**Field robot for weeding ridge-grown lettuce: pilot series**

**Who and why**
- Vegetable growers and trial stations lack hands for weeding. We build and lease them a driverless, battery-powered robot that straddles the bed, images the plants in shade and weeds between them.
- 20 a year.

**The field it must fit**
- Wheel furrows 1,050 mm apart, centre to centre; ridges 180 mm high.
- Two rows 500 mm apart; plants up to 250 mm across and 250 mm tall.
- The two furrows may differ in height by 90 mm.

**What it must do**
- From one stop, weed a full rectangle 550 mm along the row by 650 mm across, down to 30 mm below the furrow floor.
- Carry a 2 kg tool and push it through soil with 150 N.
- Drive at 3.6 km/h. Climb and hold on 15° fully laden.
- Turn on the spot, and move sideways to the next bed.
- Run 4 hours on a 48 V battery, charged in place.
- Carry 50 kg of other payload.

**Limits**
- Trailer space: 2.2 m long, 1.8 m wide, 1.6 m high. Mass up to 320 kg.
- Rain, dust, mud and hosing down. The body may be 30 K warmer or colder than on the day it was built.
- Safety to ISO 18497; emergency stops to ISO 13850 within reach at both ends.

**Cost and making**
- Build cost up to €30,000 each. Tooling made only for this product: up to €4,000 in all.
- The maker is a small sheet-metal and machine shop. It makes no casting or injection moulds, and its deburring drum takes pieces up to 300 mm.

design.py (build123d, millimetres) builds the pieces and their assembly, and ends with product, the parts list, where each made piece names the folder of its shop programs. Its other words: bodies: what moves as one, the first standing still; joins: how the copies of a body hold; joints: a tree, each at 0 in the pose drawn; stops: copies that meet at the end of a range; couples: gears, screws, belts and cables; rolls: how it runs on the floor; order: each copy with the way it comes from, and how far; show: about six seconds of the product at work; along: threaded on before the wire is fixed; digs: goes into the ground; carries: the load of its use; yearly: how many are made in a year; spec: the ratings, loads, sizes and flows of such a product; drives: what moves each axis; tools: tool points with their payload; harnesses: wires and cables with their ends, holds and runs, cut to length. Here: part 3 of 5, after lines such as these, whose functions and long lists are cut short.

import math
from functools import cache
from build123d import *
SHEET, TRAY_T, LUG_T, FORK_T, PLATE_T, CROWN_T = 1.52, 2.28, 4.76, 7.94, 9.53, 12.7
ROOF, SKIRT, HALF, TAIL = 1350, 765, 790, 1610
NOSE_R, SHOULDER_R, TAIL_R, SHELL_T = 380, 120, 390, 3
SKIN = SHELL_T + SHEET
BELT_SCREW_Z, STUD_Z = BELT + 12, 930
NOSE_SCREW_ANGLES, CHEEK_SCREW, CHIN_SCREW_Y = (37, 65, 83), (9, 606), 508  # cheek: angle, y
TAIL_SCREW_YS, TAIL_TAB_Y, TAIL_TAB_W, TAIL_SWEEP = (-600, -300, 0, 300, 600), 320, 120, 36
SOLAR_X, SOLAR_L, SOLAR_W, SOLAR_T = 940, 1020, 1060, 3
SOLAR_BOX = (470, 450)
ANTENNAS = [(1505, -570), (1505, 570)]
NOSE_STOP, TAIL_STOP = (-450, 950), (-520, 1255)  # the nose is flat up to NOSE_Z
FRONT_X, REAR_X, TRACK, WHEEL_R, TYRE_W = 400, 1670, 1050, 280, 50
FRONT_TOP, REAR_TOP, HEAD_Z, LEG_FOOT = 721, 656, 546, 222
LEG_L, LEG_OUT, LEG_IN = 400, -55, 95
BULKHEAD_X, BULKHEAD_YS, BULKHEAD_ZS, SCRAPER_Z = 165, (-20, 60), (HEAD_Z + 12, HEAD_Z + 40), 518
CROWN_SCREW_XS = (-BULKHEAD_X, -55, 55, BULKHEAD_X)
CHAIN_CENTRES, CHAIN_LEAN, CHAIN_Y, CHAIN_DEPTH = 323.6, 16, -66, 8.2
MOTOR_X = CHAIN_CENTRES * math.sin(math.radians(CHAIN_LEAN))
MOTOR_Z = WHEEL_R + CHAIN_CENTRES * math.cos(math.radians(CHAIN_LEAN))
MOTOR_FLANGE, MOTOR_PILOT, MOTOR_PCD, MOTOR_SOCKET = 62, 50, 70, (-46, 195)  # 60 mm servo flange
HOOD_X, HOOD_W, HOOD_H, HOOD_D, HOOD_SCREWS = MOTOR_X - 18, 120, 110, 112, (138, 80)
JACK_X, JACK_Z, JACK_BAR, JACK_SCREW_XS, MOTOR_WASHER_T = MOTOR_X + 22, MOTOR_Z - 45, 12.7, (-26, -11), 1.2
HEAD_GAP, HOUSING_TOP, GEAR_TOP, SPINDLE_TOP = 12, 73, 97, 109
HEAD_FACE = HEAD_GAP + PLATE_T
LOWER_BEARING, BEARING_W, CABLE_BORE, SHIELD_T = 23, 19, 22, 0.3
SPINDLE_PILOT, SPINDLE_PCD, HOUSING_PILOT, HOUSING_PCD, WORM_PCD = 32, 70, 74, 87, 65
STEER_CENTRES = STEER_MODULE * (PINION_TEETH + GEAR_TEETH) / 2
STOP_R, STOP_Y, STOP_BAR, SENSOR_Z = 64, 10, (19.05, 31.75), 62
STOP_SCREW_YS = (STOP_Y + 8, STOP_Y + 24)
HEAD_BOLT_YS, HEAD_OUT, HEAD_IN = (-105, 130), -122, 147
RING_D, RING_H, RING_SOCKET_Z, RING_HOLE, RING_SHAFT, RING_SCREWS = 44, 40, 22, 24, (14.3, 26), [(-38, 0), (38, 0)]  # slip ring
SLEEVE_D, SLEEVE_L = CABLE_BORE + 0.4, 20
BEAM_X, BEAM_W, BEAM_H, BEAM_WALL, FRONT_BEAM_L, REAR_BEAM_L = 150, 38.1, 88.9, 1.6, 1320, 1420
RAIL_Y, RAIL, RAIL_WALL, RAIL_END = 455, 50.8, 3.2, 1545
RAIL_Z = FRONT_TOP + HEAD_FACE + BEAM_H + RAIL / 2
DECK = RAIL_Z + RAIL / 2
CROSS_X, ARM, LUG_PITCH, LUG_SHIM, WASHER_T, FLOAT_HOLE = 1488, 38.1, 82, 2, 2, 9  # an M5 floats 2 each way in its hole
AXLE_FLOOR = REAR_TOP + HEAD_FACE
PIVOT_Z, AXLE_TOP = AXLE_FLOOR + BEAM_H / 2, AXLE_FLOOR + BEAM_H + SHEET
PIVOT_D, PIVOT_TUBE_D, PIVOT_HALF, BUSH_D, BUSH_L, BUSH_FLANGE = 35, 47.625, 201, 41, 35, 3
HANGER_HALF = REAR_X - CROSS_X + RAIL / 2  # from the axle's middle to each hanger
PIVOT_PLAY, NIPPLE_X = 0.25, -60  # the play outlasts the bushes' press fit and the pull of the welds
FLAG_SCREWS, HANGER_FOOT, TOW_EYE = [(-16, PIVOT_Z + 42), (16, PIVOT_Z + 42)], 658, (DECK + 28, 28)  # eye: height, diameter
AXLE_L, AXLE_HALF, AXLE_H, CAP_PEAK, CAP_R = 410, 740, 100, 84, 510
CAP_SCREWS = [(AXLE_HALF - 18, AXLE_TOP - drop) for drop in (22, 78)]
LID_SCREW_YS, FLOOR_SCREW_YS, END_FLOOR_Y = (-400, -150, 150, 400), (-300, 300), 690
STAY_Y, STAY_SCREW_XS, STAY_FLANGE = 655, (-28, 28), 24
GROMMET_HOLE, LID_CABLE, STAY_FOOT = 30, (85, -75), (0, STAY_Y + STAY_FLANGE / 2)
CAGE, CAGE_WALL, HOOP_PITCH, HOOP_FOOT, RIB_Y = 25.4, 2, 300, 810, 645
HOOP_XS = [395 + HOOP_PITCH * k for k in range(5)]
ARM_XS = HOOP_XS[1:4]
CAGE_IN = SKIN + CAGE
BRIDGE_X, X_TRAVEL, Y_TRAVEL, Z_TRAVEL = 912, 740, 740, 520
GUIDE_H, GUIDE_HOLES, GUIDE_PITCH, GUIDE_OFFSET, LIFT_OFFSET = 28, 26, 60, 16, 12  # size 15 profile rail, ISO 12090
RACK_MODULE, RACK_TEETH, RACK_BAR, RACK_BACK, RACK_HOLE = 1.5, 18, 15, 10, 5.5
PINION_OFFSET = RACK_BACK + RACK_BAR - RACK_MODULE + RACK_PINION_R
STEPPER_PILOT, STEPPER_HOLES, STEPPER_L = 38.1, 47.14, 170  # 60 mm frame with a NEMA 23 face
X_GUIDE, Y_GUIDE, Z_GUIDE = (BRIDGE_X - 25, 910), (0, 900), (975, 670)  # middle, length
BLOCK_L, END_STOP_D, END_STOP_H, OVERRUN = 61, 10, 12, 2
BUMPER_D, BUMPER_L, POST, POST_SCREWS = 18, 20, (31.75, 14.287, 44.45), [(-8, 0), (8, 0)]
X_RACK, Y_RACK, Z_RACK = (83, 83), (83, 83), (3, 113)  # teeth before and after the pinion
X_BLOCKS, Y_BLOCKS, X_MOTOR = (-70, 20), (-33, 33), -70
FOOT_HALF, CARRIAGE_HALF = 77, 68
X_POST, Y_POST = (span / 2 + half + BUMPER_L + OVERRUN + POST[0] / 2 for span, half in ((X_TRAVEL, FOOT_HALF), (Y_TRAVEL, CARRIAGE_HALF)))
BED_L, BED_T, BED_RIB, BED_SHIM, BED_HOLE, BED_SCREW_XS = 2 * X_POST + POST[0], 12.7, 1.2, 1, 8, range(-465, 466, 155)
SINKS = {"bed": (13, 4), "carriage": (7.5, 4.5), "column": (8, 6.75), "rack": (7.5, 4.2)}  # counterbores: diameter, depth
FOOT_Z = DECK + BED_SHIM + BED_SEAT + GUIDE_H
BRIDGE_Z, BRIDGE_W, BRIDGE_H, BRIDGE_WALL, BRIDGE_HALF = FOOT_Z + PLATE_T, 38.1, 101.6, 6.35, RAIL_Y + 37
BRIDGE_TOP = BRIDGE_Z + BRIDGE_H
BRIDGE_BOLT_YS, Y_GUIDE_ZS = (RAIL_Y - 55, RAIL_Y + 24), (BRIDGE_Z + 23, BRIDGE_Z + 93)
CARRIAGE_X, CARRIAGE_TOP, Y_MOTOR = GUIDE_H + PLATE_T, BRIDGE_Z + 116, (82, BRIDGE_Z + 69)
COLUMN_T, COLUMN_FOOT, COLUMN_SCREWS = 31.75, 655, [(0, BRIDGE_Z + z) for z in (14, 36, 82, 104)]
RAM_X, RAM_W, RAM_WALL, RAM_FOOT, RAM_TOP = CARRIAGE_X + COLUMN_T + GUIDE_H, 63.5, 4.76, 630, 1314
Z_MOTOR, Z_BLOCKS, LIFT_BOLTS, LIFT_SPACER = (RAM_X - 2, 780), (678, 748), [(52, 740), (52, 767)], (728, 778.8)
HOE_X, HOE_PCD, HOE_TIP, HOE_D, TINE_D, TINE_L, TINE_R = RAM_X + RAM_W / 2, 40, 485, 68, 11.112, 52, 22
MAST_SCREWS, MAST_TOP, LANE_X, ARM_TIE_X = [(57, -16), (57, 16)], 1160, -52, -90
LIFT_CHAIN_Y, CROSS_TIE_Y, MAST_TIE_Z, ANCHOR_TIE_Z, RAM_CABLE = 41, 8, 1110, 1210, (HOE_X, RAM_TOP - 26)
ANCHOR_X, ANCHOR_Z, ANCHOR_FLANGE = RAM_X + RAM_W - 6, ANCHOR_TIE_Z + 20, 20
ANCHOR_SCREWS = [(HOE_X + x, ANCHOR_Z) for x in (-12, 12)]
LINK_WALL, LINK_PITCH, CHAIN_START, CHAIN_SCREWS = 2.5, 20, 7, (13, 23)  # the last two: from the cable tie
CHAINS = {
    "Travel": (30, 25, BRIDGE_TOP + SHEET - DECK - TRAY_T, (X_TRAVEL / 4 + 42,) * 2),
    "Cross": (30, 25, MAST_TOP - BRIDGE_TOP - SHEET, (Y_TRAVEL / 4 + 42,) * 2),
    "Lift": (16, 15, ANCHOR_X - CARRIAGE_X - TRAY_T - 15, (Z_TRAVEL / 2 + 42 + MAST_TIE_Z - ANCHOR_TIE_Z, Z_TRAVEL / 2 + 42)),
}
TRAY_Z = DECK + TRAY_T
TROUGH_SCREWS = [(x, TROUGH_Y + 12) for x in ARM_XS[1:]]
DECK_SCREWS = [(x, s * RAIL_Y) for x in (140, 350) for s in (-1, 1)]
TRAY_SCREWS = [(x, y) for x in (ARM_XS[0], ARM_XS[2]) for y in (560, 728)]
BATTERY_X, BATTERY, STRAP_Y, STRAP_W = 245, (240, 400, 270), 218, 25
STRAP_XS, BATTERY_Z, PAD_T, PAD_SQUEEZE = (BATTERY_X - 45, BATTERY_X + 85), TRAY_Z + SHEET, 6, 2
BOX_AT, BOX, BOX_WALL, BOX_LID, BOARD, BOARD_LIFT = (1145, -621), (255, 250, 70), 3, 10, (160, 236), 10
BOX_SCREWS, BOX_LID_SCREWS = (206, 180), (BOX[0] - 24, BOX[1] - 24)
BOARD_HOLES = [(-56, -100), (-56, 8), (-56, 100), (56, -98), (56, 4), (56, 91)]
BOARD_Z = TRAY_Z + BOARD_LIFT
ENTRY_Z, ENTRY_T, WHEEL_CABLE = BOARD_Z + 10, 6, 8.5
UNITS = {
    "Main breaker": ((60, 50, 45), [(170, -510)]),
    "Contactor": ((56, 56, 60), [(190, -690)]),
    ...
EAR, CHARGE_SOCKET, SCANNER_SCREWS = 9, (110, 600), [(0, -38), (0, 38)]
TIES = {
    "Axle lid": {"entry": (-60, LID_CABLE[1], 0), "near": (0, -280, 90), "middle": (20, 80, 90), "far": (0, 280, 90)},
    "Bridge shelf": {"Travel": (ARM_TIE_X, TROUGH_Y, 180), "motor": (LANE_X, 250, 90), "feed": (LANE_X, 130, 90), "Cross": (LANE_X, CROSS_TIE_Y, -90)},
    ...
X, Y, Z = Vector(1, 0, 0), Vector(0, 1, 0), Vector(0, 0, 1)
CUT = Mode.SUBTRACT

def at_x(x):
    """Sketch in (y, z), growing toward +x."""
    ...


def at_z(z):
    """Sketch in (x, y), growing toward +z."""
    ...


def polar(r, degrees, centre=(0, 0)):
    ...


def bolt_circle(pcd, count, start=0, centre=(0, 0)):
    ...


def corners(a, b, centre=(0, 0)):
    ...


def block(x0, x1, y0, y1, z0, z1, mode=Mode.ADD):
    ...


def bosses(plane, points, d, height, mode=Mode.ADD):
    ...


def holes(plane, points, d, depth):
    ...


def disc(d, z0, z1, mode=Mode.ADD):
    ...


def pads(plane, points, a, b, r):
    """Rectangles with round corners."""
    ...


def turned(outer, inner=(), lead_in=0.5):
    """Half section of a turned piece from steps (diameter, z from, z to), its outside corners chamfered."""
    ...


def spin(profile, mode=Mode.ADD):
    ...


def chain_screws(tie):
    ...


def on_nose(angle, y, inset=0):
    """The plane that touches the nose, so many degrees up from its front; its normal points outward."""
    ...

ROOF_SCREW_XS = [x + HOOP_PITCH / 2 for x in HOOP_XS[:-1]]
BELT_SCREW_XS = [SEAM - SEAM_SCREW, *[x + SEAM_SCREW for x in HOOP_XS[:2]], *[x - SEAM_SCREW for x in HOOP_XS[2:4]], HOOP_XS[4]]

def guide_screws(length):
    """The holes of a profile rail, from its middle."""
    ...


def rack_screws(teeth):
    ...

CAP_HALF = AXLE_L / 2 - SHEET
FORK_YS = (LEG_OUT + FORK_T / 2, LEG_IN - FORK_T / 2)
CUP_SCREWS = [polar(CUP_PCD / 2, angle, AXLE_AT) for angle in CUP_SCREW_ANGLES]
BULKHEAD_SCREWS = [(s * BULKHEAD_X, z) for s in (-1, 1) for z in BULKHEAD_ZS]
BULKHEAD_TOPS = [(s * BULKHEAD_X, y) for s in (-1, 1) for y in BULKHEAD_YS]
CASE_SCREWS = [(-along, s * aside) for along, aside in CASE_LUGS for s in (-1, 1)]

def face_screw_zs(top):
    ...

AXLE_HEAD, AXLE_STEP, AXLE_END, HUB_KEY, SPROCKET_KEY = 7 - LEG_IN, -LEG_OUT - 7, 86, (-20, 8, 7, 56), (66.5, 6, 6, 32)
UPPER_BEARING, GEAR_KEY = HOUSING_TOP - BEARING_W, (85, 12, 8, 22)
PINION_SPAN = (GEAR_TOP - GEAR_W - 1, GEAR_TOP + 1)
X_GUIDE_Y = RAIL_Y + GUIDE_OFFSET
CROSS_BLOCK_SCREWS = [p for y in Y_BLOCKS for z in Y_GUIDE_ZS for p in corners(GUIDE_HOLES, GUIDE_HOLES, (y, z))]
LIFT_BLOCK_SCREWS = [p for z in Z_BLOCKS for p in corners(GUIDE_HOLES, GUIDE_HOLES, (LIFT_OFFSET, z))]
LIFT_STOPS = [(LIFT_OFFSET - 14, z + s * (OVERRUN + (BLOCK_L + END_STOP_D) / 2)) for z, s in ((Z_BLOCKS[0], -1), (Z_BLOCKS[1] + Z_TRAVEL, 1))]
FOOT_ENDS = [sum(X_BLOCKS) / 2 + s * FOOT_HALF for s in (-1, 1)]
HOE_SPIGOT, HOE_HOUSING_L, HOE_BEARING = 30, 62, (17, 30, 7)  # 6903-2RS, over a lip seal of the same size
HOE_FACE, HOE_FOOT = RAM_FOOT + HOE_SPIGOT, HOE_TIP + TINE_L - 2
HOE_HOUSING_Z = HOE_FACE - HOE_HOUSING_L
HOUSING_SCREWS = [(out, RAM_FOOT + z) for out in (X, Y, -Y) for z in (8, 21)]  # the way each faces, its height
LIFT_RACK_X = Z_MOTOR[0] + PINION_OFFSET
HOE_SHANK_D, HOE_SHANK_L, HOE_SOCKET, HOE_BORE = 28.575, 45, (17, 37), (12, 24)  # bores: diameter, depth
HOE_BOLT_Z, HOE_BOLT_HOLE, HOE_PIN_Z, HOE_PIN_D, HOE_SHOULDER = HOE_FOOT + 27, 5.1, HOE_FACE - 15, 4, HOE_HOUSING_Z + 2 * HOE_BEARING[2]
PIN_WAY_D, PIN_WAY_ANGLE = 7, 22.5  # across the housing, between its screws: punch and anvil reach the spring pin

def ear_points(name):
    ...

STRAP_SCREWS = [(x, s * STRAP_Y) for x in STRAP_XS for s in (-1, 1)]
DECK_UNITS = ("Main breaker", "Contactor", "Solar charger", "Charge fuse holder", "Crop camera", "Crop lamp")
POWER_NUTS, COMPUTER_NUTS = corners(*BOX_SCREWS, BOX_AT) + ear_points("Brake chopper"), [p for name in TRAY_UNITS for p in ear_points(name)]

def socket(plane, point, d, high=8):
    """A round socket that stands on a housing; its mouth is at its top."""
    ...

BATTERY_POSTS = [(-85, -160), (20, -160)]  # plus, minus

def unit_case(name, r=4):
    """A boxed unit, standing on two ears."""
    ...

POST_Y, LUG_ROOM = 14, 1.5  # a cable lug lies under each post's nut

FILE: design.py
def power_posts(high):
    bosses(at_z(high), [(0, -POST_Y), (0, POST_Y)], 14, 5)
    bosses(at_z(high), [(0, -POST_Y), (0, POST_Y)], 6, 17)


def make_main_breaker():
    with BuildPart() as part:
        power_posts(unit_case("Main breaker")[2])
        disc(28, -8, 0)
        block(-13, 13, -4, 4, -24, -8)  # its handle is reached under the skirt
    return part.part


def make_contactor():
    with BuildPart() as part:
        a, _, high = unit_case("Contactor", 26)
        power_posts(high)
        block(a / 2 - 5, a / 2 + 4, -9, 9, 26, 44)
    return part.part


def make_brake_chopper():
    with BuildPart() as part:
        a, _, high = unit_case("Brake chopper")
        with Locations((0, 0, high)):
            with GridLocations(1, 12, 1, 5):
                Box(a, 7, 40, mode=CUT)
        bosses(at_x(a / 2), [CHOPPER_GLAND], 15, 8)
    return part.part


def make_solar_charger():
    with BuildPart() as part:
        a, _, high = unit_case("Solar charger")
        for x in (-30, 30):
            socket(at_z(high), (x, 0), 14)
    return part.part


def make_charge_fuse_holder():
    with BuildPart() as part:
        _, _, high = unit_case("Charge fuse holder")
        bosses(at_z(high), [(-21, 0), (21, 0)], 16, 8)  # the fuses' screw caps
        extrude(pads(at_z(high), [(0, 0)], 20, 20, 3), 8)
    return part.part


def make_crop_camera():
    with BuildPart() as part:
        socket(at_z(unit_case("Crop camera")[2]), (0, 0), 12)
        disc(29, -32, 0)
        disc(23, -32, -29, CUT)
    return part.part


def make_crop_lamp():
    with BuildPart() as part:
        socket(at_z(unit_case("Crop lamp")[2]), (0, 0), 8)
        extrude(pads(at_z(0), [(0, 0)], 58, 32, 4), -4)
    return part.part


COMPUTER_FRONT = {"link": -75, "power": -45, "camera 1": -15, "lamp 1": 15, "camera 2": 45, "lamp 2": 75}
COMPUTER_REAR = {"Satellite receiver": 57, "Router": -53}
PORT_Z = 18
CHOPPER_GLAND = (-20, PORT_Z)


def make_computer():
    with BuildPart() as part:
        a, b, high = unit_case("Computer")
        with Locations((0, 0, high)):
            with GridLocations(1, 12, 1, 15):
                Box(a, 7, 30, mode=CUT)
        for y in COMPUTER_FRONT.values():
            socket(at_x(-a / 2), (y, PORT_Z), 12, -8)
        for y in COMPUTER_REAR.values():
            socket(at_x(a / 2), (y, PORT_Z), 12)
    return part.part


def make_radio_unit(name, sockets):
    with BuildPart() as part:
        a, _, _ = unit_case(name)
        socket(at_x(-a / 2), (0, PORT_Z), 12, -4)
        for y in sockets:
            socket(at_x(a / 2), (y, PORT_Z), 6.35)  # SMA
    return part.part


def make_scanner():
    """Hangs from z = 0; its dome looks all round, from level to straight down."""
    with BuildPart() as part:
        extrude(pads(at_z(0), [(0, 0)], 28, 2 * SCANNER_SCREWS[1][1] + 14, 4), -3)
        extrude(pads(at_z(0), [(0, 0)], 60, 60, 6), -30)
        with Locations((0, 0, -30)):
            Sphere(26)
        socket(at_x(30), (0, -15), 12)
        holes(at_z(0), SCANNER_SCREWS, 4.8, -3)
    return part.part


def make_solar_laminate():
    with BuildPart() as part:
        extrude(pads(at_z(0), [(SOLAR_X, 0)], SOLAR_L, SOLAR_W, 12), SOLAR_T)
        extrude(pads(at_z(0), [SOLAR_BOX], 40, 60, 4), -18)
    return part.part


def make_antenna():
    with BuildPart() as part:
        spin(turned([(6.35, -20, -12), (12, -12, 0), (20, 0, 3), (12, 3, 9), (36, 9, 31), (34, 31, 60)], lead_in=0.8))
    return part.part


def make_aerial():  # under the plastic shoulder
    with BuildPart() as part:
        extrude(pads(at_z(0), [(0, 0)], 110, 20, 6), 12)
        socket(at_x(-55), (0, 7), 6.35, -8)
    return part.part


def make_stop_button():
    with BuildPart() as part:
        spin([(0, -40), (10.5, -40), (10.5, -14), (11, -14), (11, 0), (15, 0), (15, 5), (12, 5), (12, 11), (19, 11), (19, 20), (14, 25), (0, 26)])
    return part.part


def make_charge_socket():
    with BuildPart() as part:
        spin(turned([(20, -28, -14), (22, -14, 0), (30, 0, 4), (24, 4, 16)]))
        disc(18, 4, 16, CUT)
    return part.part


# ---------------------------------------------------------------- where each copy goes, and in what order

PLACES, BODIES, JOINS, NAMED = {}, {"frame": []}, [], {}
CORNERS = {"front left": (FRONT_X, -1), "front right": (FRONT_X, 1), "rear left": (REAR_X, -1), "rear right": (REAR_X, 1)}
SCREW_KINDS = {"Cap screw": "ISO4762", "Button screw": "ISO7380", "Countersunk screw": "ISO10642"}


def frame(origin, z, x=None):
    return Plane(origin, x_dir=x, z_dir=z).location


def spot(place, *point):
    return (place * Pos(*point)).position


def way(place, direction=Z):
    return spot(place, *direction) - place.position


def copy(name, place=Location(), body="frame", tag=None):
    PLACES.setdefault(name, []).append(place)
    NAMED[tag] = f"{name}-{len(PLACES[name])}"
    BODIES.setdefault(body, []).append(NAMED[tag])
    return NAMED[tag]


def origin_of(name):
    piece, _, number = name.rpartition("-")
    return PLACES[piece][int(number) - 1]


def join(a, b, how):
    JOINS.append([a, b, how])
    return a


def put(copies, side=None, travel=40, **more):
    step = {"put": [copies] if isinstance(copies, str) else list(copies), **more}
    return {**step, "from": side, "travel": travel} if side else step


def group(name, steps, side, travel):
    return [{"group": name, "steps": steps}, put("@" + name, side, travel)]


def screws(name, place, points, out, body="frame"):
    """One step for like screws: points are where their heads bear, out is the way the heads face."""
    length = float(name.rpartition("x")[2])
    return put([copy(name, place * frame(p, out), body) for p in points], way(place, out), length + 2)


def on_x(x, points):
    return [(x, y, z) for y, z in points]


def on_y(y, points):
    return [(x, y, z) for x, z in points]


def on_z(z, points):
    return [(x, y, z) for x, y in points]


def leg_place(corner):
    """The leg's own frame, its height, and the side of it that the motor is on: toward the robot's middle."""
    x, side = CORNERS[corner]
    front = x == FRONT_X
    return Pos(x, side * TRACK / 2, 0) * Rot(0, 0, 90 + 90 * side), FRONT_TOP if front else REAR_TOP, -side if front else side

def build_leg(corner):
    leg, top, hand = leg_place(corner)
    kind, body, wheel, rotor = corner.split()[0].title(), corner + " leg", corner + " wheel", corner + " wheel motor"
    out, inward = way(leg, -Y), way(leg, Y)
    axle = leg * frame((0, 0, WHEEL_R), -Y, (-hand * MOTOR_X, 0, WHEEL_R - MOTOR_Z))
    flip, motor_at = Rot(0, 0, 90 - 90 * hand), (hand * MOTOR_X, MOTOR_Z)
    sides = [(LEG_IN, Y), (LEG_OUT, -Y)]

    def bearing(name, y, side):
        """Bearing and seal are pressed into their cup, which then slides onto the axle."""
        seat = leg * frame((0, y, WHEEL_R), -side, X * side.Y)
        cup = copy("Bearing cup", seat, body)
        rings = [copy("Wheel bearing inner", seat * Pos(0, 0, 7), wheel), join(copy("Wheel bearing outer", seat * Pos(0, 0, 7), body), cup, "press")]
        return group(f"{corner} {name} bearing", [put(cup), put(rings, way(seat)), put(join(copy("Axle seal", seat, body), cup, "press"), -way(seat))], out, 195)

    steps = [
        put(copy("Wheel axle", axle, wheel)),
        *bearing("inner", *sides[0]),
        put(copy("Hub key", axle * Pos(8.5, 0, HUB_KEY[0]), wheel), way(axle, X), 20),
        put([copy("Wheel", axle, wheel), copy("Tyre", axle, wheel, (corner, "tyre"))], out, 185),
        *bearing("outer", *sides[1]),
    ]
    for (y, side), middle, name in zip(sides, FORK_YS[::-1], ("inner", "outer")):
        steps += [put(copy(f"{kind} {name} fork", leg * Pos(0, middle, 0) * flip, body, (corner, name)), way(leg, side), 60),
                  screws("Button screw M6x20", leg, on_y(y, CUP_SCREWS), side, body)]
    steps += [put(copy(f"{kind} bulkhead", leg * Pos(s * BULKHEAD_X, 0, 0), body), way(leg, X * s), 60) for s in (-1, 1)]
    steps += [put(copy("Fork crown", leg * Pos(0, 0, top), body), Z), screws("Button screw M6x25", leg, on_z(top, BULKHEAD_TOPS), Z, body)]
    steps += [screws("Button screw M6x20", leg, on_y(y, BULKHEAD_SCREWS + [(x, top - CROWN_T / 2) for x in CROWN_SCREW_XS]), side, body) for y, side in sides]
    jack, case = leg * Pos(hand * JACK_X, LEG_OUT + FORK_T + JACK_BAR / 2, JACK_Z) * flip, axle * Pos(0, 0, -LEG_OUT)
    small, motor_screws = axle * Pos(-CHAIN_CENTRES, 0, -CHAIN_Y), bolt_circle(MOTOR_PCD, 4, 45, motor_at)
    hub = copy("Sprocket hub", axle * Pos(0, 0, -CHAIN_Y), wheel)
    steps += [
        put(copy("Jack block", jack, body), inward, 10),
        screws("Button screw M5x20", leg, [(hand * (JACK_X + x), LEG_OUT, JACK_Z) for x in JACK_SCREW_XS], -Y, body),
        put([copy("Wheel gearmotor", leg * frame((motor_at[0], LEG_OUT + FORK_T, MOTOR_Z), -Y, X * hand), body, (corner, "motor")),
             copy("Wheel gearmotor shaft", axle * Pos(-CHAIN_CENTRES, 0, -LEG_OUT - FORK_T), rotor, (corner, "motor shaft"))], inward, 200),
        put([copy("Large washer M5", leg * frame(p, -Y), body) for p in on_y(LEG_OUT, motor_screws)], out),
        screws("Button screw M5x16", leg, on_y(LEG_OUT - MOTOR_WASHER_T, motor_screws), -Y, body),
        put(copy("Sprocket key", axle * Pos(6.5, 0, SPROCKET_KEY[0]), wheel), way(axle, X), 0, path=[way(axle, X) * 4, out * 50]),
        *group(corner + " sprocket", [put(hub), put(join(copy("Wheel sprocket", origin_of(hub), wheel, (corner, "sprocket")), hub, "weld"), out)], out, 50),
        put(copy("Axle washer", axle * Pos(0, 0, AXLE_END), wheel), out),
        put(copy("Lock washer M8", axle * Pos(0, 0, AXLE_END + 2), wheel), out),
        screws("Button screw M8x16", axle, [(0, 0, AXLE_END + 2.8)], Z, wheel),
        put(copy("Motor sprocket", small, rotor, (corner, "motor sprocket")), out),
        screws("Set screw M5x6", small, [(0, -13, 10)], -Y, rotor),
        put(copy("Chain", axle * Pos(0, 0, -CHAIN_Y), body, (corner, "chain")), in_place="wound"),  # laid on open and closed by a connecting link
        screws("Cap screw M6x25", jack, [(0, 0, MOTOR_Z - MOTOR_FLANGE / 2 - 25 - JACK_Z)], -Z, body),
        put(copy("Chain case", case, body), out), screws("Button screw M4x12", case, on_z(4, CASE_SCREWS), Z, body),
    ]
    spindle = copy("Steering spindle", leg * Pos(0, 0, top), body, (corner, "spindle"))
    bush = join(copy("Cable bush", leg * Pos(0, 0, top - CROWN_T), body, (corner, "bush")), spindle, "press")
    steps += group(corner + " spindle", [put(spindle), put(bush, -Z)], Z, 40)
    steps.append(screws("Countersunk screw M8x20", leg, on_z(top + 10, bolt_circle(SPINDLE_PCD, 6)), Z, body))
    cover = copy(f"{kind} leg cover", leg, body)
    steps += group(corner + " cover", [put(cover), put(join(copy("Leaf guard", leg, body), cover, "glue"), inward, 80)], out, 80)
    for s in (-1, 1):
        steps += [put(copy(f"{kind} leg face", leg * frame((s * LEG_L / 2, (LEG_IN + LEG_OUT) / 2, 0), Z, X * s), body), way(leg, X * s)),
                  screws("Button screw M4x12", leg, [(s * (LEG_L / 2 + SHEET), y, z) for y in FORK_YS for z in face_screw_zs(top)], X * s, body)]
    return steps


def build_corner(corner, carrier):
    """A leg with its steering head, bolted up under the beams."""
    leg, top, _ = leg_place(corner)
    head, body, rotor = leg * Pos(0, 0, top), corner + " leg", corner + " steering pinion"
    pinion = head * Pos(0, STEER_CENTRES, 0) * Rot(0, 0, 90)
    housing = copy("Steering housing", head, carrier)
    steps = [put(copy("Steering plate", head, carrier)), put(housing, Z),
             screws("Cap screw M6x60", head, on_z(HOUSING_TOP, bolt_circle(HOUSING_PCD, 6, 30)), Z, carrier)]
    for z, side in ((LOWER_BEARING, -Z), (HOUSING_TOP, Z)):
        seat = head * frame((0, 0, z), -side)
        steps.append(put([copy("Steering bearing cone", seat, body), copy("Steering bearing cup", seat, carrier)], side))
    steps.insert(-1, put(copy("Cone spacer", head, body), Z, 60))
    steps += [
        put(join(copy("Steering seal", head * Pos(0, 0, HEAD_GAP + 2), carrier), housing, "press"), -Z),
        put([copy("Stop block", head * Pos(s * STOP_R, 0, 0), carrier) for s in (-1, 1)], Z, 70),
        screws("Button screw M6x20", head, [(s * STOP_R, y, HEAD_GAP) for s in (-1, 1) for y in STOP_SCREW_YS], -Z, carrier),
        put([copy("Limit switch", head * frame((s * STOP_R, STOP_Y + 0.5, SENSOR_Z), Y), carrier, (corner, "limit", s)) for s in (-1, 1)], way(leg, Y)),
        put([copy("Steering gearmotor", head, carrier, (corner, "steering motor")), copy("Steering gearmotor shaft", pinion, rotor, (corner, "steering shaft"))], Z, 80),
        screws("Button screw M6x20", head, on_z(HEAD_GAP, bolt_circle(WORM_PCD, 4, 45, (0, STEER_CENTRES))), -Z, carrier),
        put(join(copy("Tie mount", head * frame((1.5, 205, SENSOR_Z - 3), -X, Y), carrier, (corner, "tie")), NAMED[corner, "steering motor"], "glue"), way(leg, -X), 10),
        put(copy("Steering pinion", pinion, rotor, (corner, "pinion")), Z),
        put(copy("Large washer M6", pinion * Pos(0, 0, PINION_SPAN[1]), rotor), Z),
        put(copy("Lock washer M6", pinion * Pos(0, 0, PINION_SPAN[1] + 1.6), rotor), Z),
        screws("Button screw M6x12", pinion, [(0, 0, PINION_SPAN[1] + 2.3)], Z, rotor),
    ]
    gear = copy("Steering gear", head, body, (corner, "gear"))
    pin = join(copy("Stop pin", head * Pos(0, -STOP_R, GEAR_TOP - 40), body), gear, "press")
    steps = build_leg(corner) + group(corner + " head", steps, Z, 120) + [
        put(copy("Bearing shield", head * Pos(0, 0, HOUSING_TOP), body), Z, 50),
        put(copy("Gear key", head * Pos(15, 0, GEAR_KEY[0]), body), path=[way(leg, X) * 6, Z * 50]),
        *group(corner + " gear", [put(gear), put(pin, -Z)], Z, 70),
        put(copy("Spindle locknut", head * Pos(0, 0, GEAR_TOP), body), Z),
        put(join(copy("Drive sleeve", head * Pos(0, 0, SPINDLE_TOP - SLEEVE_L), body, (corner, "sleeve")), NAMED[corner, "spindle"], "press"), Z),
    ]
    bars = [copy("Nut bar", head * Pos(s * BEAM_X, 0, HEAD_FACE + BEAM_WALL), carrier) for s in (-1, 1)]
    bolts = screws("Button screw M10x25", head, [(s * BEAM_X, y, HEAD_GAP) for s in (-1, 1) for y in HEAD_BOLT_YS], -Z, carrier)
    return [put(bars, way(leg, -Y), 360), *group(corner, steps, -Z, 130), bolts]


def ring_place(corner):
    """A slip ring's flange. Its socket faces outboard at the front, and inboard at the rear."""
    leg, top, _ = leg_place(corner)
    return leg * Pos(0, 0, top + HEAD_FACE + BEAM_H + SHEET) * Rot(0, 0, 180 * (top == FRONT_TOP))


def clinched(sheet, size, place, points, out, body="frame"):
    return put([join(copy(f"Clinch nut M{size}", place * frame(p, out), body), sheet, "press") for p in points], way(place, out), 10)


def fit_slip_ring(corner, carrier):
    """The spindle turns its rotor through a rubber sleeve, so no cable twists."""
    place, steps = ring_place(corner), []
    if carrier == "frame":
        strap = copy("Slip ring strap", place)
        steps = group(corner + " strap", [put(strap), clinched(strap, 4, place, on_z(-SHEET, RING_SCREWS), -Z)], Z, 60)
        steps.append(screws("Tapping screw 4.2x9.5", place, [(s * BEAM_X, 0, 0) for s in (-1, 1)], Z))
    rotor = join(copy("Slip ring rotor", place, corner + " leg", (corner, "rotor")), NAMED[corner, "sleeve"], "press")
    return steps + [put([copy("Slip ring", place, carrier, (corner, "ring")), rotor], Z), screws("Button screw M4x8", place, on_z(3, RING_SCREWS), Z, carrier)]


def fit_motor_hood(corner):
    leg, _, hand = leg_place(corner)
    hood = leg * frame((hand * HOOD_X, LEG_IN, MOTOR_Z), Y, X)
    return [put(copy("Motor hood", hood, corner + " leg"), way(hood), 120), screws("Button screw M4x12", hood, on_z(4, corners(*HOOD_SCREWS)), Z, corner + " leg")]


HERE, AXLE, PIVOT = Location(), Pos(REAR_X, 0, 0), frame((REAR_X, 0, PIVOT_Z), X, -Z)
STERN = REAR_X + HANGER_HALF + PLATE_T


def build_frame():
    """MIG welded in a jig, both hangers on one mandrel, then powder coated."""
    beams = [copy("Front beam", Pos(FRONT_X + s * BEAM_X, 0, FRONT_TOP + HEAD_FACE)) for s in (-1, 1)]
    rails = [copy("Frame rail", Pos(0, s * RAIL_Y, RAIL_Z)) for s in (-1, 1)]
    cross = copy("Cross member", Pos(CROSS_X, 0, RAIL_Z))
    spine = join(copy("Spine", Pos(CROSS_X + RAIL / 2, 0, RAIL_Z)), cross, "weld")
    steps = [put(beams), put(rails, Z), put(cross, Z, 70), put(join(copy("Pivot hanger", AXLE * Pos(-HANGER_HALF - PLATE_T, 0, 0)), cross, "weld"), -X),
             put(spine, X), put(join(copy("Rear hanger", AXLE * Pos(HANGER_HALF, 0, 0)), spine, "weld"), X)]
    for s, rail in zip((-1, 1), rails):
        for other in (*beams, cross):
            join(rail, other, "weld")
        arms = [join(copy("Outrigger", frame((x, 0, DECK - ARM / 2), Z, X * s)), rail, "weld") for x in ARM_XS]
        lugs = [join(copy("Cage lug", frame((x, s * (HALF - CAGE_IN - LUG_SHIM), DECK - ARM / 2), Y * -s, Z)), arm, "weld") for x, arm in zip(ARM_XS, arms)]
        steps += [put(arms, Y * s), put(lugs, Y * s), put(join(copy("Cage lug", frame((CAGE_IN, s * RAIL_Y, RAIL_Z), X, Y)), rail, "weld"), -X)]
    return steps + [put([copy("Buffer", Pos(REAR_X - BEAM_X, s * RAIL_Y, DECK - RAIL)) for s in (-1, 1)], -Z)]


def build_rear_axle():
    body = "rear axle"
    beams = [copy("Rear beam", AXLE * Pos(s * BEAM_X, 0, AXLE_FLOOR), body) for s in (-1, 1)]
    tube, lid = copy("Pivot tube", PIVOT, body), copy("Axle lid", AXLE, body)
    steps, housing = [put([join(beam, tube, "weld") for beam in beams]), put(tube, X, 380)], [put(lid)]
    steps.append(put(copy("Grease nipple", PIVOT * frame((PIVOT_TUBE_D / 2, 0, NIPPLE_X), X), body), -Z))
    for s in (-1, 1):
        steps.append(put(join(copy("Pivot bush", frame((REAR_X + s * PIVOT_HALF, 0, PIVOT_Z), X * -s), body), tube, "press"), X * s))
        end = AXLE * Rot(0, 0, 90 - 90 * s)
        cap, stay, stay_screws = copy("Axle cap", end, body), copy("Lid stay", end, body), [(x, STAY_Y) for x in STAY_SCREW_XS]
        nuts = [clinched(stay, 4, end, on_z(AXLE_TOP - 2 * SHEET, stay_screws), -Z, body), clinched(stay, 4, end, [(*STAY_FOOT, AXLE_FLOOR + SHEET)], Z, body)]
        housing += [clinched(lid, 4, end * Pos(0, TRACK / 2, 0), on_z(AXLE_TOP - SHEET, RING_SCREWS), -Z, body),
                    *group(f"lid stay {s + 2}", [put(stay), *nuts], -Z, 110), screws("Button screw M4x8", end, on_z(AXLE_TOP, stay_screws), Z, body)]
        nuts = [clinched(cap, 4, end, on_x(k * (CAP_HALF - SHEET), CAP_SCREWS), X * -k, body) for k in (-1, 1)]
        housing += group(f"axle cap {s + 2}", [put(cap), *nuts], Y * s, 100)
        housing += [screws("Button screw M4x8", end, on_x(k * AXLE_L / 2, CAP_SCREWS), X * k, body) for k in (-1, 1)]
    housing.append(put(copy("Grommet", AXLE * Pos(*LID_CABLE, AXLE_TOP - SHEET), body), Z))
    steps += build_corner("rear left", body) + build_corner("rear right", body) + group("axle housing", housing, Z, 120)
    steps.append(screws("Tapping screw 4.2x9.5", AXLE, [(s * BEAM_X, y, AXLE_TOP) for s in (-1, 1) for y in LID_SCREW_YS], Z, body))
    steps += fit_slip_ring("rear left", body) + fit_slip_ring("rear right", body)
    pin = copy("Pivot pin", PIVOT)
    return group(body, steps, -Z, 160) + [
        put([copy("Thrust washer", frame((REAR_X + s * HANGER_HALF, 0, PIVOT_Z), X * -s)) for s in (-1, 1)], -Z, 100),
        *group("pivot pin", [put(pin), put(join(copy("Pin flag", Pos(STERN, 0, 0)), pin, "weld"), X)], X, 450),
        screws("Button screw M8x14", HERE, on_x(STERN + LUG_T, FLAG_SCREWS), X),  # they end inside the hanger, clear of the rocking lid
    ]


def close_rear_axle():
    body, under = "rear axle", AXLE * Pos(0, 0, AXLE_FLOOR)
    points = [(s * BEAM_X, y, -SHEET) for s in (-1, 1) for y in (*FLOOR_SCREW_YS, -END_FLOOR_Y, END_FLOOR_Y)]
    return [put(copy("Axle floor", under, body), path=[Z * -15, X * -385, Z * -300]),
            put([copy("Axle end floor", under * Rot(0, 0, turn), body) for turn in (0, 180)], path=[Z * -15, X * 450]),
            screws("Tapping screw 4.2x9.5", under, points, -Z, body), screws("Button screw M4x8", under, [(0, s * STAY_FOOT[1], -SHEET) for s in (-1, 1)], -Z, body)]


def fit_guide(name, length, seat, block_places, rail_body, block_body, screw="Cap screw M4x16"):
    """A profile rail with its blocks, which are slid out of the way: the screws go in in two rounds."""
    parts = [copy(name + " rail", seat, rail_body)] + [copy(name + " block", seat * Pos(x, 0, 0), block_body) for x in block_places]
    steps, xs = [put(parts, way(seat))], guide_screws(length)
    for turn in (0, 1):
        aside = {slider: way(seat, X) * (parked - x) for slider, x, parked in zip(parts[1:], block_places, xs[3 - turn::2])}
        steps.append(screws(screw, seat, [(x, 0, 9.7) for x in xs[turn::2]], Z, rail_body) | {"aside": aside})
    return steps


def fit_posts(seat, reach, body):
    """The posts at both ends of a rail, which take its slide's bumpers."""
    return [put([copy("Bumper post", seat * Pos(s * reach, 0, 0), body) for s in (-1, 1)], way(seat)),
            screws("Cap screw M6x55", seat, [(s * reach + x, y, POST[2]) for s in (-1, 1) for x, y in POST_SCREWS], Z, body)]


def fit_rack(name, teeth, seat, body, screw="Cap screw M4x16"):
    return [put(copy(name + " rack", seat * Pos(0, RACK_BACK, 0), body), way(seat)),
            screws(screw, seat, [(x, RACK_BACK + RACK_HOLE, RACK_BAR - SINKS["rack"][1]) for x in rack_screws(teeth)], Z, body)]


def fit_stepper(axis, motor, seat, body):
    """The pinion is keyed to its motor at the bench, and passes through the pilot hole."""
    pinion, rotor = seat * Pos(0, PINION_OFFSET, 0), axis + " pinion"
    face = pinion * Pos(0, 0, CARRIAGE_X)
    steps = [put([copy(motor, face, body, (axis, "motor")), copy(motor + " shaft", face, rotor, (axis, "shaft"))]),
             put(copy("Rack pinion", pinion, rotor, (axis, "pinion")), -way(seat)),
             screws("Set screw M5x6", pinion, [(0, -11, 21)], -Y, rotor)]
    return group(axis + " drive", steps, way(seat), 60) + [screws("Cap screw M4x14", face, on_z(6, corners(STEPPER_HOLES, STEPPER_HOLES)), Z, body)]


GANTRY = Pos(BRIDGE_X, 0, 0)
SHELF, HOE_AXIS = GANTRY * Pos(0, 0, BRIDGE_TOP + SHEET), GANTRY * Pos(HOE_X, 0, 0)
HOE_ROTOR = HOE_AXIS * Rot(0, 0, PIN_WAY_ANGLE)


SHEETS = {  # where each sheet's ties lie: its copy, its body, the face that the cable lies on, and the way into the sheet
    "Axle lid": ("Axle lid-1", "rear axle", AXLE * Pos(0, 0, AXLE_TOP), -SHEET),
    "Bridge shelf": ("Bridge shelf-1", "bridge", SHELF, -SHEET),
    "Cable mast": ("Cable mast-1", "carriage", GANTRY * at_x(CARRIAGE_X + TRAY_T).location, -TRAY_T),
    "Mast top": ("Cable mast-1", "carriage", GANTRY * Pos(0, 0, MAST_TOP), -TRAY_T),
    "Chain anchor": ("Chain anchor-1", "ram", GANTRY * at_x(ANCHOR_X).location, TRAY_T),
    **{name: (name + "-1", "frame", Pos(0, 0, TRAY_Z), -TRAY_T) for name in ("Cable trough", "Power tray", "Computer tray", "Battery deck")},
}


def chain_bracket(name, place, faces):
    """A sheet, with the clinch nuts for the energy chains that end on it."""
    sheet = copy(name, place, SHEETS[name][1])
    steps = [put(sheet)]
    for key in faces:
        _, body, face, depth = SHEETS[key]
        points = [p for chain in CHAINS if chain in TIES[key] for p in chain_screws(TIES[key][chain])]
        steps.append(clinched(sheet, 4, face, on_z(depth, points), (Z * depth).normalized(), body))
    return {"group": name.lower(), "steps": steps}


def fit_energy_chains():
    steps = []
    for name, ends in (("Travel", ("Cable trough", "Bridge shelf")), ("Cross", ("Bridge shelf", "Mast top")), ("Lift", ("Cable mast", "Chain anchor"))):
        halves, fixings = [], []
        for key, part in zip(ends, ("fixed", "moving")):
            (_, body, face, depth), (u, v, angle) = SHEETS[key], TIES[key][name]
            seat = face * frame((u, v, 0), Z * -depth, (*polar(1, angle), 0))
            halves.append(copy(f"{name} energy chain {part} half", seat, body, (key, name)))
            fixings.append(screws("Countersunk screw M4x8", seat, [(x, 0, LINK_WALL) for x in CHAIN_SCREWS], Z, body))
        steps += [put(halves, in_place="threaded"), *fixings]
    return steps


def build_travel():
    steps = []
    for s in (-1, 1):
        bed = Pos(X_GUIDE[0], s * RAIL_Y, DECK + BED_SHIM) * Rot(0, 0, 90 + 90 * s)
        seat = Pos(X_GUIDE[0], s * X_GUIDE_Y, FOOT_Z - GUIDE_H)
        steps += [put([copy("Bed shim", bed * Pos(x, 0, -BED_SHIM)) for x in BED_SCREW_XS], Z), put(copy("Guide bed", bed), Z),
                  screws("Button screw M6x16", bed, [(x, 0, BED_T - SINKS["bed"][1]) for x in BED_SCREW_XS], Z),
                  *fit_guide("Travel", X_GUIDE[1], seat, [BRIDGE_X + x - X_GUIDE[0] for x in X_BLOCKS], "frame", "bridge", "Cap screw M4x20"),
                  *fit_posts(seat, X_POST, "frame")]
    drive, feet = GANTRY * Pos(X_MOTOR, RAIL_Y, FOOT_Z - GUIDE_H) * Rot(0, 0, 180), GANTRY * Pos(0, 0, FOOT_Z + PLATE_T / 2)
    block_screws = [p for x in X_BLOCKS for s in (-1, 1) for p in corners(GUIDE_HOLES, GUIDE_HOLES, (x, s * X_GUIDE_Y))]
    steps += fit_rack("Travel", X_RACK, drive, "frame", "Cap screw M4x20")
    steps += [put([copy("Bridge foot", feet * Rot(turn, 0, 0), "bridge") for turn in (0, 180)], Z), screws("Cap screw M4x14", GANTRY, on_z(BRIDGE_Z, block_screws), Z, "bridge")]
    steps += [put([copy("Bumper", feet * frame((x, s * X_GUIDE_Y, 0), out), "bridge") for s in (-1, 1)], out) for x, out in zip(FOOT_ENDS, (-X, X))]
    return steps + fit_stepper("tool travel", "Gantry motor", drive, "bridge")


def build_ram(drive):
    """The spindle is pressed in before seal and gearmotor are fitted, while a sleeve backs the bearing's inner ring."""
    face, foot = Pos(0, 0, HOE_FACE), HOE_AXIS * Pos(0, 0, HOE_HOUSING_Z)
    housing, spindle = copy("Hoe housing", foot, "ram"), copy("Hoe spindle", HOE_ROTOR, "hoe")
    rings = [join(copy("Hoe bearing " + ring, foot * Pos(0, 0, HOE_BEARING[2]), body), seat, "press") for ring, body, seat in (("inner", "hoe", spindle), ("outer", "ram", housing))]
    head = [put(housing), put(rings, -Z), put(spindle, Z, 130), put(join(copy("Hoe seal", foot, "ram"), housing, "press"), -Z, 70),
            put([copy("Hoe gearmotor", HOE_AXIS * face, "ram"), copy("Hoe gearmotor shaft", HOE_ROTOR * face, "hoe")], Z),
            screws("Cap screw M5x70", foot, on_z(0, bolt_circle(HOE_PCD, 4, 45)), -Z, "ram"),
            put(join(copy("Spring pin", HOE_ROTOR * frame((-10, 0, HOE_PIN_Z), X), "hoe"), spindle, "press"), way(HOE_ROTOR, X), 45)]
    steps = [put(copy("Ram", GANTRY, "ram")), put(copy("Ram grommet", GANTRY * frame((HOE_X, RAM_W / 2 - RAM_WALL, RAM_CABLE[1]), Y), "ram"), Y)]
    steps += fit_guide("Lift", Z_GUIDE[1], GANTRY * frame((RAM_X, LIFT_OFFSET, Z_GUIDE[0]), -X, Z), [z - Z_GUIDE[0] for z in Z_BLOCKS], "ram", "carriage")
    steps += [put([copy("End stop", GANTRY * frame(p, -X), "ram") for p in on_x(RAM_X, LIFT_STOPS)], -X),
              screws("Cap screw M4x16", GANTRY, on_x(RAM_X - END_STOP_H, LIFT_STOPS), -X, "ram")]
    steps += [chain_bracket("Chain anchor", GANTRY, ["Chain anchor"]), put("@chain anchor", Y),
              screws("Button screw M4x8", GANTRY, on_y(RAM_W / 2 + TRAY_T, ANCHOR_SCREWS), Y, "ram")]
    steps += fit_rack("Lift", Z_RACK, drive, "ram") + group("hoe head", head, -Z, 200)
    return steps + [screws("Button screw M6x16", HOE_AXIS, [out * (RAM_W / 2) + Z * z], out, "ram") for out, z in HOUSING_SCREWS]


def build_bridge():
    y_drive = GANTRY * frame((0, Y_MOTOR[0], Y_MOTOR[1] - PINION_OFFSET), X, Y)
    z_drive = GANTRY * frame((LIFT_RACK_X, -RAM_W / 2, Z_MOTOR[1]), -Y, Z)
    seats = [GANTRY * frame((0, Y_GUIDE[0], z), X, Y) for z in Y_GUIDE_ZS]
    steps = [put(copy("Bridge", GANTRY, "bridge"))]
    steps += [put([copy("Bridge spacer", GANTRY * Pos(-BRIDGE_W / 2, s * y, BRIDGE_Z + BRIDGE_WALL), "bridge") for y in BRIDGE_BOLT_YS], Y * s, 110) for s in (-1, 1)]
    for seat in seats:
        steps += fit_guide("Cross", Y_GUIDE[1], seat, [y - Y_GUIDE[0] for y in Y_BLOCKS], "bridge", "carriage")
    steps += fit_posts(seats[0], Y_POST, "bridge") + fit_rack("Cross", Y_RACK, y_drive, "bridge")
    steps += [put(copy("Carriage plate", GANTRY, "carriage"), X),
              screws("Cap screw M4x10", GANTRY, on_x(CARRIAGE_X - SINKS["carriage"][1], CROSS_BLOCK_SCREWS), X, "carriage"),
              *[put(copy("Bumper", GANTRY * frame((GUIDE_H + PLATE_T / 2, s * CARRIAGE_HALF, Y_GUIDE_ZS[0]), Y * s), "carriage"), Y * s) for s in (-1, 1)],
              put(copy("Column", GANTRY, "carriage"), X), screws("Button screw M8x40", GANTRY, on_x(CARRIAGE_X + COLUMN_T, COLUMN_SCREWS), X, "carriage"),
              chain_bracket("Cable mast", GANTRY, ["Cable mast", "Mast top"]), put("@cable mast", Z),
              screws("Button screw M5x12", GANTRY, on_z(CARRIAGE_TOP + TRAY_T, MAST_SCREWS), Z, "carriage")]
    steps += fit_stepper("tool cross", "Gantry motor", y_drive, "carriage") + group("ram", build_ram(z_drive), X, 170)
    steps += [screws("Cap screw M4x30", GANTRY, on_x(CARRIAGE_X + SINKS["column"][1], LIFT_BLOCK_SCREWS), -X, "carriage"),
              put(copy("Lift spacer", GANTRY, "carriage"), -Y), put(copy("Lift motor plate", GANTRY, "carriage"), -Y),
              screws("Cap screw M6x55", GANTRY, on_y(-RAM_W / 2 - GUIDE_H - PLATE_T, LIFT_BOLTS), -Y, "carriage")]
    return steps + fit_stepper("tool lift", "Lift motor", z_drive, "carriage")


def build_gantry():
    foot, bolt = HOE_ROTOR * Pos(0, 0, HOE_FOOT), HOE_ROTOR * Pos(0, 0, HOE_BOLT_Z)
    plate = copy("Hoe disc", foot, "hoe")  # TIG welded
    tines = [join(copy("Hoe tine", foot * frame((*p, 2), -Z), "hoe"), plate, "weld") for p in bolt_circle(2 * TINE_R, 4, 45)]
    hoe = [put(plate), put(join(copy("Hoe shank", foot, "hoe"), plate, "weld"), Z), put(tines, -Z)]
    return build_travel() + group("bridge", build_bridge(), Z, 420) + [
        chain_bracket("Bridge shelf", GANTRY, ["Bridge shelf"]), put("@bridge shelf", path=[Z * 80, X * -150]),
        screws("Cap screw M6x110", GANTRY, [(-BRIDGE_W / 2, s * y, BRIDGE_TOP + SHEET) for y in BRIDGE_BOLT_YS for s in (-1, 1)], Z, "bridge"),
        *group("hoe", hoe, -Z, 50), screws("Cap screw M5x35", bolt, [X * (HOE_SHANK_D / 2)], X, "hoe"),
        put(copy("Locknut M5", bolt * frame(X * (-HOE_SHANK_D / 2), -X), "hoe"), way(bolt, -X)),
    ]


def fit_electrics():
    def tray(name, points, more=()):
        sheet = copy(name)
        nuts = [clinched(sheet, size, HERE, on_z(DECK, row), -Z) for size, row in ((4, points), (5, more)) if row]
        return group(name.lower(), [put(sheet), *nuts], Z, 60)

    steps = tray("Battery deck", [p for name in DECK_UNITS for p in ear_points(name)], STRAP_SCREWS) + [
        screws("Button screw M4x8", HERE, on_z(TRAY_Z, DECK_SCREWS), Z),
        chain_bracket("Cable trough", HERE, ["Cable trough"]), put("@cable trough", Z, 60), *tray("Power tray", POWER_NUTS), *tray("Computer tray", COMPUTER_NUTS),
        screws("Tapping screw 4.2x9.5", HERE, on_z(TRAY_Z, [(x, s * y) for x, y in TRAY_SCREWS for s in (-1, 1)] + TROUGH_SCREWS), Z),
        put([copy(name, Pos(*p, TRAY_Z)) for name, (_, places) in UNITS.items() for p in places], Z, 60),
        screws("Button screw M4x8", HERE, on_z(TRAY_Z + 3, [p for name in UNITS for p in ear_points(name)]), Z),
        put(copy("Charge socket", frame((*CHARGE_SOCKET, DECK), -Z)), -Z, 32), put(copy("Panel nut M22", Pos(*CHARGE_SOCKET, TRAY_Z)), Z),
    ]
    place = Pos(*BOX_AT, TRAY_Z)
    box = copy("Power box", place)
    inside = [put(box)]
    for s, name in ((-1, "Front entry strip"), (1, "Rear entry strip")):
        inside.append(put(join(copy(name, Pos(BOX_AT[0] + s * BOX[0] / 2, BOX_AT[1], ENTRY_Z)), box, "glue"), X * s))
    inside += [put(copy("Power board", Pos(*BOX_AT, BOARD_Z)), Z, 80), screws("Cap screw M3x6", place, on_z(BOARD_LIFT + 1.6, BOARD_HOLES), Z)]
    steps += group("power box", inside, Z, 100) + [
        put([copy("Sealing washer", place * Pos(*p, BOX_WALL)) for p in corners(*BOX_SCREWS)], Z), screws("Cap screw M4x10", place, on_z(BOX_WALL + 1, corners(*BOX_SCREWS)), Z),
        put(copy("Battery cradle"), Z, 100), put(copy("Battery", Pos(BATTERY_X, 0, BATTERY_Z)), Z, 100)]
    for x in STRAP_XS:
        strap = copy("Battery strap", Pos(x, 0, BATTERY_Z))
        foam = [join(copy("Foam pad", Pos(x, s * 150, BATTERY_Z + BATTERY[2] - PAD_SQUEEZE)), strap, "glue") for s in (-1, 1)]
        steps += group(f"strap {x}", [put(strap), put(foam, -Z, 300)], Z, 300)
    return steps + [screws("Button screw M5x10", HERE, on_z(BATTERY_Z + TRAY_T, STRAP_SCREWS), Z)]


def fit_scanners():
    """Each sees the ground that the legs hide from the other."""
    seats = ((Pos(FRONT_X - BEAM_X, 0, FRONT_TOP + HEAD_FACE), "Tapping screw 4.2x9.5"), (Pos(STERN - PLATE_T / 2, 0, HANGER_FOOT), "Button screw M4x12"))
    return [step for place, screw in seats for step in (put(copy("Obstacle scanner", place), -Z), screws(screw, place, on_z(-3, SCANNER_SCREWS), -Z))]


LUG_EARS = (-LUG_PITCH / 2, LUG_PITCH / 2)
# rows of rivet nuts in the cage: the way they face, and each one's tube and point
RIVET_NUTS = {"nose lugs": (X, [("Chin bar-1", (CAGE_IN, s * RAIL_Y + y, RAIL_Z)) for s in (-1, 1) for y in LUG_EARS]),
              "chin": (-X, [("Chin bar-1", (SKIN, s * CHIN_SCREW_Y, RAIL_Z)) for s in (-1, 1)]),
              "tail": (X, [("Tail hoop-1", (HOOP_XS[-1] + CAGE / 2, y, ROOF - SKIN - CAGE / 2)) for y in TAIL_SCREW_YS])}
for n, s in enumerate((-1, 1), 1):
    for z in LUG_EARS:
        RIVET_NUTS["lugs", s, z] = Y * -s, [(f"Hoop-{k}", (x, s * (HALF - CAGE_IN), DECK - ARM / 2 + z)) for k, x in enumerate(ARM_XS, 2)]
    RIVET_NUTS["belt", s] = Y * s, [(f"Hoop-{max(k, 1)}" if k < 5 else "Tail hoop-1", (x, s * (HALF - SKIN), BELT_SCREW_Z)) for k, x in enumerate(BELT_SCREW_XS)]
    RIVET_NUTS["roof", s] = Z, [(f"Stringer-{2 * k + n}", (x, s * RIB_Y, ROOF - SKIN)) for k, x in enumerate(ROOF_SCREW_XS)]
    for angle in NOSE_SCREW_ANGLES:
        seat = on_nose(angle, s * RIB_Y, SKIN)
        RIVET_NUTS[angle, s] = seat.z_dir, [(f"Nose rib-{n}", seat.origin)]


def cage_screws(name, row, grip):
    out, seats = RIVET_NUTS[row]
    return screws(name, HERE, [Vector(point) + out * grip for _, point in seats], out)

def cage_washers(name, row, grip):
    out, seats = RIVET_NUTS[row]
    return [copy(name, frame(Vector(point) + out * grip, out)) for _, point in seats]


def build_cage():
    """TIG welded in a jig and then drilled; it is lowered over the frame's lugs, and the gaps are shimmed."""
    hoops = [copy("Hoop", Pos(x, 0, 0)) for x in HOOP_XS[:-1]] + [copy("Tail hoop", Pos(HOOP_XS[-1], 0, 0))]
    steps = [put(hoops[0])]
    for x, before, after in zip(ROOF_SCREW_XS, hoops, hoops[1:]):
        pair = [copy("Stringer", Pos(x, s * RIB_Y, ROOF - SKIN - CAGE / 2)) for s in (-1, 1)]
        steps += [put([join(join(stringer, before, "weld"), after, "weld") for stringer in pair], X), put(after, X)]
    chin = copy("Chin bar", Pos(SKIN + CAGE / 2, 0, RAIL_Z))
    steps += [put([join(join(copy("Nose rib", Pos(0, s * RIB_Y, 0)), hoops[0], "weld"), chin, "weld") for s in (-1, 1)], -X), put(chin, -Z)]
    for out, seats in RIVET_NUTS.values():
        steps.append(put([join(copy("Rivet nut M5", frame(point, -out)), tube, "crimp") for tube, point in seats], out, 15))
    steps = group("cage", steps, Z, 560) + [put(cage_washers("Thick washer M5", "nose lugs", LUG_T), X, 10), cage_screws("Button screw M5x16", "nose lugs", LUG_T + WASHER_T)]
    for z, reach in zip(LUG_EARS, ([Z * -200], [Z * 120, X * 40, Z * 400])):  # from under the trays, and from above
        for s in (-1, 1):
            row, path = ("lugs", s, z), [Y * -s * 22, *reach]
            steps += [put(cage_washers("Lug shim", row, 0), X), put(cage_washers("Thick washer M5", row, LUG_SHIM + LUG_T), path=reach),
                      put(cage_screws("Button screw M5x20", row, LUG_SHIM + LUG_T + WASHER_T)["put"], path=path)]
    aerial = copy("Aerial", frame((ROOF_SCREW_XS[-1] + 40, RIB_Y + CAGE / 2, ROOF - SKIN - CAGE / 2), Y, X))
    return steps + [put(join(aerial, pair[1], "glue"), Y)]


def fit_tie_mounts():
    return [put(join(copy("Tie mount", frame(point, out, Vector(along)), body, name), on, "glue"), Vector(out), 8) for name, (on, body, point, out, along) in MOUNTS.items()]


def fit_stop_button(place):
    return [put(copy("Stop button", place), way(place), 50), put(copy("Panel nut M22", place * frame((0, 0, -SHEET), -Z)), -way(place), 50)]


def fit_shell():  # a bead of sealant lies under the roof's laps and seams, and isn't drawn
    back, top = HOOP_XS[-1] + CAGE / 2 + SHEET, ROOF - SHELL_T
    steps = group("tail", [put(copy("Tail panel")), *fit_stop_button(frame((back, *TAIL_STOP), X))], X, 200)
    steps += [cage_screws("Button screw M5x12", "tail", SHEET),
              screws("Button screw M5x10", HERE, [(CROSS_X + RAIL / 2 + SHEET, s * TAIL_TAB_Y, RAIL_Z) for s in (-1, 1)], X)]
    roof = copy("Roof panel")
    steps += group("roof", [
        put(roof), put(join(copy("Solar laminate", Pos(0, 0, top)), roof, "glue"), Z),
        put([copy("Antenna", Pos(*p, top)) for p in ANTENNAS], Z),
        put([copy("Antenna nut", frame((*p, top - SHEET), -Z)) for p in ANTENNAS], -Z),
    ], Z, 80)
    nose, cheeks = copy("Nose panel"), {s: on_nose(CHEEK_SCREW[0], s * CHEEK_SCREW[1]).location for s in (-1, 1)}
    steps += group("nose", [put(nose), *[clinched(nose, 5, cheek, [Z * -SKIN], -Z) for cheek in cheeks.values()], *fit_stop_button(frame((SHELL_T, *NOSE_STOP), -X))], (Z - X).normalized(), 100)
    for s, name in ((-1, "Left"), (1, "Right")):
        panel = copy("Side panel", Pos(0, s * (HALF - SHELL_T - SHEET / 2), 0))
        studs = [join(copy("Panel stud", frame((x, s * (HALF - SHELL_T), STUD_Z), Y * -s)), panel, "press") for x in HOOP_XS[:4]]
        steps += group(name.lower() + " side", [put(panel), put(studs, Y * s)], Y * s, 60)
        for piece, grip in (("Thick washer M5", 0), ("Locknut M5", WASHER_T)):
            for xs, reach in ((HOOP_XS[:1], 540), (HOOP_XS[1:4], 440)):
                steps.append(put([copy(piece, frame((x, s * (HALF - CAGE_IN - grip), STUD_Z), Y * -s)) for x in xs], path=[Y * -s * 20, Z * 60, Y * -s * reach, Z * -460]))
        steps += [put(copy(name + " corner"), -X, 420), put(copy(name + " shoulder"), Y * s, 200), screws("Shell screw M5x16", cheeks[s], [(0, 0, 0)], Z)]
        steps += [cage_screws("Shell screw M5x16", (row, s), SKIN) for row in ("belt", "roof", *NOSE_SCREW_ANGLES)]
    return steps + [cage_screws("Shell screw M5x16", "chin", SKIN)]


BEAM_FACE, TRUNK_Z, UNDER_HOOP, INSIDE_HOOP = FRONT_X + BEAM_X - BEAM_W / 2, 790, ROOF - CAGE_IN, HALF - CAGE_IN
# bonded tie mounts: name -> (on, its body, point, the face's normal, the cable's direction)
MOUNTS = {
    **{f"beam {y}": ("Front beam-2", "frame", (BEAM_FACE, y, TRUNK_Z), -X, Y) for y in (-470, -130, 90, 470)},
    "hoop -600": ("Hoop-1", "frame", (HOOP_XS[0], -600, UNDER_HOOP), -Z, Y),
    **{f"tail {y}": ("Tail hoop-1", "frame", (HOOP_XS[-1], y, UNDER_HOOP), -Z, Y) for y in (-380, 20, 420)},
    "front stop": ("Hoop-1", "frame", (HOOP_XS[0], -INSIDE_HOOP, 1120), Y, Z),
    "rear stop": ("Hoop-4", "frame", (HOOP_XS[3], -INSIDE_HOOP, 1100), Y, Z),
    "solar": ("Hoop-1", "frame", (HOOP_XS[0], INSIDE_HOOP, 1150), -Y, Z),
    "aerials": ("Hoop-4", "frame", (HOOP_XS[3], INSIDE_HOOP, 1100), -Y, Z),
    **{f"gantry {y}": ("Cross member-1", "frame", (CROSS_X - 10, y, DECK), Z, Y) for y in (-370, -120, 130, 380)},
    **{f"axle {y}": ("Cross member-1", "frame", (CROSS_X + 10, y, DECK), Z, Y) for y in (-410, -250)},
    **{f"spine {x}": ("Spine-1", "frame", (x, 0, DECK), Z, X) for x in (1600, 1760)},
    "stern": ("Rear hanger-1", "frame", (STERN, 0, 800), X, Z),
    "shelf": ("Bridge shelf-1", "bridge", spot(SHELF, -22, 440, 0), Z, Y),
    **{f"column {z}": ("Column-1", "carriage", spot(GANTRY, CARRIAGE_X + COLUMN_T / 2, -RAM_W / 2, z), -Y, Z) for z in (980, 880)},
}

# each power post's unit, its thread, and its face, with x the way its cable leaves
POWER_POSTS = [("Battery-1", 8, frame((BATTERY_X + x, y, BATTERY_Z + BATTERY[2] + 6), Z, -Y)) for x, y in BATTERY_POSTS]
for name, leaves in (("Main breaker", (-Y, Y)), ("Contactor", (X, Y))):
    size, [(x, y)] = UNITS[name]
    POWER_POSTS += [(name + "-1", 6, frame((x, y + s * POST_Y, TRAY_Z + size[2] + 5), Z, out)) for s, out in zip((-1, 1), leaves)]

ORDER = build_frame() + build_corner("front left", "frame") + build_corner("front right", "frame")
ORDER += fit_slip_ring("front left", "frame") + fit_slip_ring("front right", "frame") + build_rear_axle()
ORDER += fit_electrics() + build_gantry() + fit_energy_chains() + fit_scanners() + build_cage() + fit_tie_mounts()
ORDER += [put([copy(f"Nut M{size}", post * Pos(0, 0, LUG_ROOM)) for _, size, post in POWER_POSTS], Z),
          put([join(copy(f"Terminal boot M{size}", post), unit, "press") for unit, size, post in POWER_POSTS], Z)]
ORDER += [put(copy("Power box lid", Pos(*BOX_AT, TRAY_Z + BOX[2])), Z), screws("Cap screw M4x20", origin_of("Power box lid-1"), on_z(BOX_LID, corners(*BOX_LID_SCREWS)), Z)]
ORDER += close_rear_axle() + [step for corner in CORNERS for step in fit_motor_hood(corner)] + fit_shell()


def copies(name, piece):
    return [place * piece for place in PLACES[name]]


# ---------------------------------------------------------------- wiring
# Battery, 48 V 60 Ah (15 cells, 54 V full) -> 80 A breaker -> contactor -> motor rail on the power board (J17, J18), 55 A.
# Motor rail -> twelve fuses -> J1 to J12: one cable with power and CAN to each drive; to the wheels through slip rings.
#   A wheel takes 9.6 A rated. Its driver holds the supply to 15 A, which gives peak torque at full speed; fuse 15 A,
#   plugs 16 A, cores 2.5 mm2. The other drives take 2 A behind 4 A fuses.
#   Driver, encoder and brake output are built into each drive; a steering drive also reads its two limit switches.
#   The bus is a star at 250 kbit/s, ended on the board and in the computer.
# Motor rail -> J22 -> chopper: from 56.5 V it burns the braking energy that the battery doesn't take.
# The breaker's 5 A pole -> J16 -> logic rail, 48 V 2.7 A -> J19 -> computer, which feeds cameras and router (PoE),
#   lamps (24 V) and receiver (USB). J13 takes it CAN and the 12 V signals START, ENABLE and READY.
# The board's 12 V 2 A converter feeds both scanners (J20, J21) and, through the stop buttons (J14, J15) and the scanners'
#   contacts, both relays and the contactor's coil. A stop drops them and the motor rail, and all brakes close; the
#   computer stays on, and nothing runs again until it gives a new START.
#   Downhill the wheels feed the motor rail themselves, so the coil's 12 V also goes through a fifth core (RELEASE) to each
#   wheel drive's torque-off input: without it the drive is dead and its brake closed, whatever the rail does.
# Solar laminate, 24 V 8 A -> boost charger -> 6 A fuse -> the battery's charge port; charging socket -> 12 A fuse -> the same port.

HARNESSES = []
CUT_LENGTHS = {  # free lengths between ends and holds
    "Front drives": {"tray to left wheel": 370, "box to tray": 261, "tray to near": 300, "near to left": 341, "left to right": 221,
        "left to left steering": 280, "left to scanner": 295, "right to far": 381, "right to right steering": 205, "far to right wheel": 420,
        "far to link": 280, "link to signals": 135, "link to supply": 130, "J1 entry to box": 165, "J2 entry to box": 155, "J3 entry to box": 155,
        "J4 entry to box": 150, "J13 entry to box": 155, "J19 entry to box": 165, "J20 entry to box": 170, "J20 to J20 entry": 41,
        "J19 to J19 entry": 41, "J13 to J13 entry": 41, "J4 to J4 entry": 41, "J3 to J3 entry": 41, "J2 to J2 entry": 41, "J1 to J1 entry": 41},
    "Rear drives": {"near to left wheel": 180, "axle to near": 245, "tail to axle": 275, "axle to middle": 205, "axle to fork": 200,
        "fork to left steering": 200, "fork to right steering": 365, "middle to far": 210, "far to right wheel": 180, "rail to tail": 161,
        "tail to spine 1600": 325, "spine 1600 to spine 1760": 161, "spine 1760 to stern": 250, "stern to scanner": 165, "tray to rail": 280,
        "J5 entry to tray": 145, "J6 entry to tray": 145, "J7 entry to tray": 145, "J8 entry to tray": 155, "J21 entry to tray": 150,
        "J21 to J21 entry": 41, "J8 to J8 entry": 41, "J7 to J7 entry": 41, "J6 to J6 entry": 41, "J5 to J5 entry": 41},
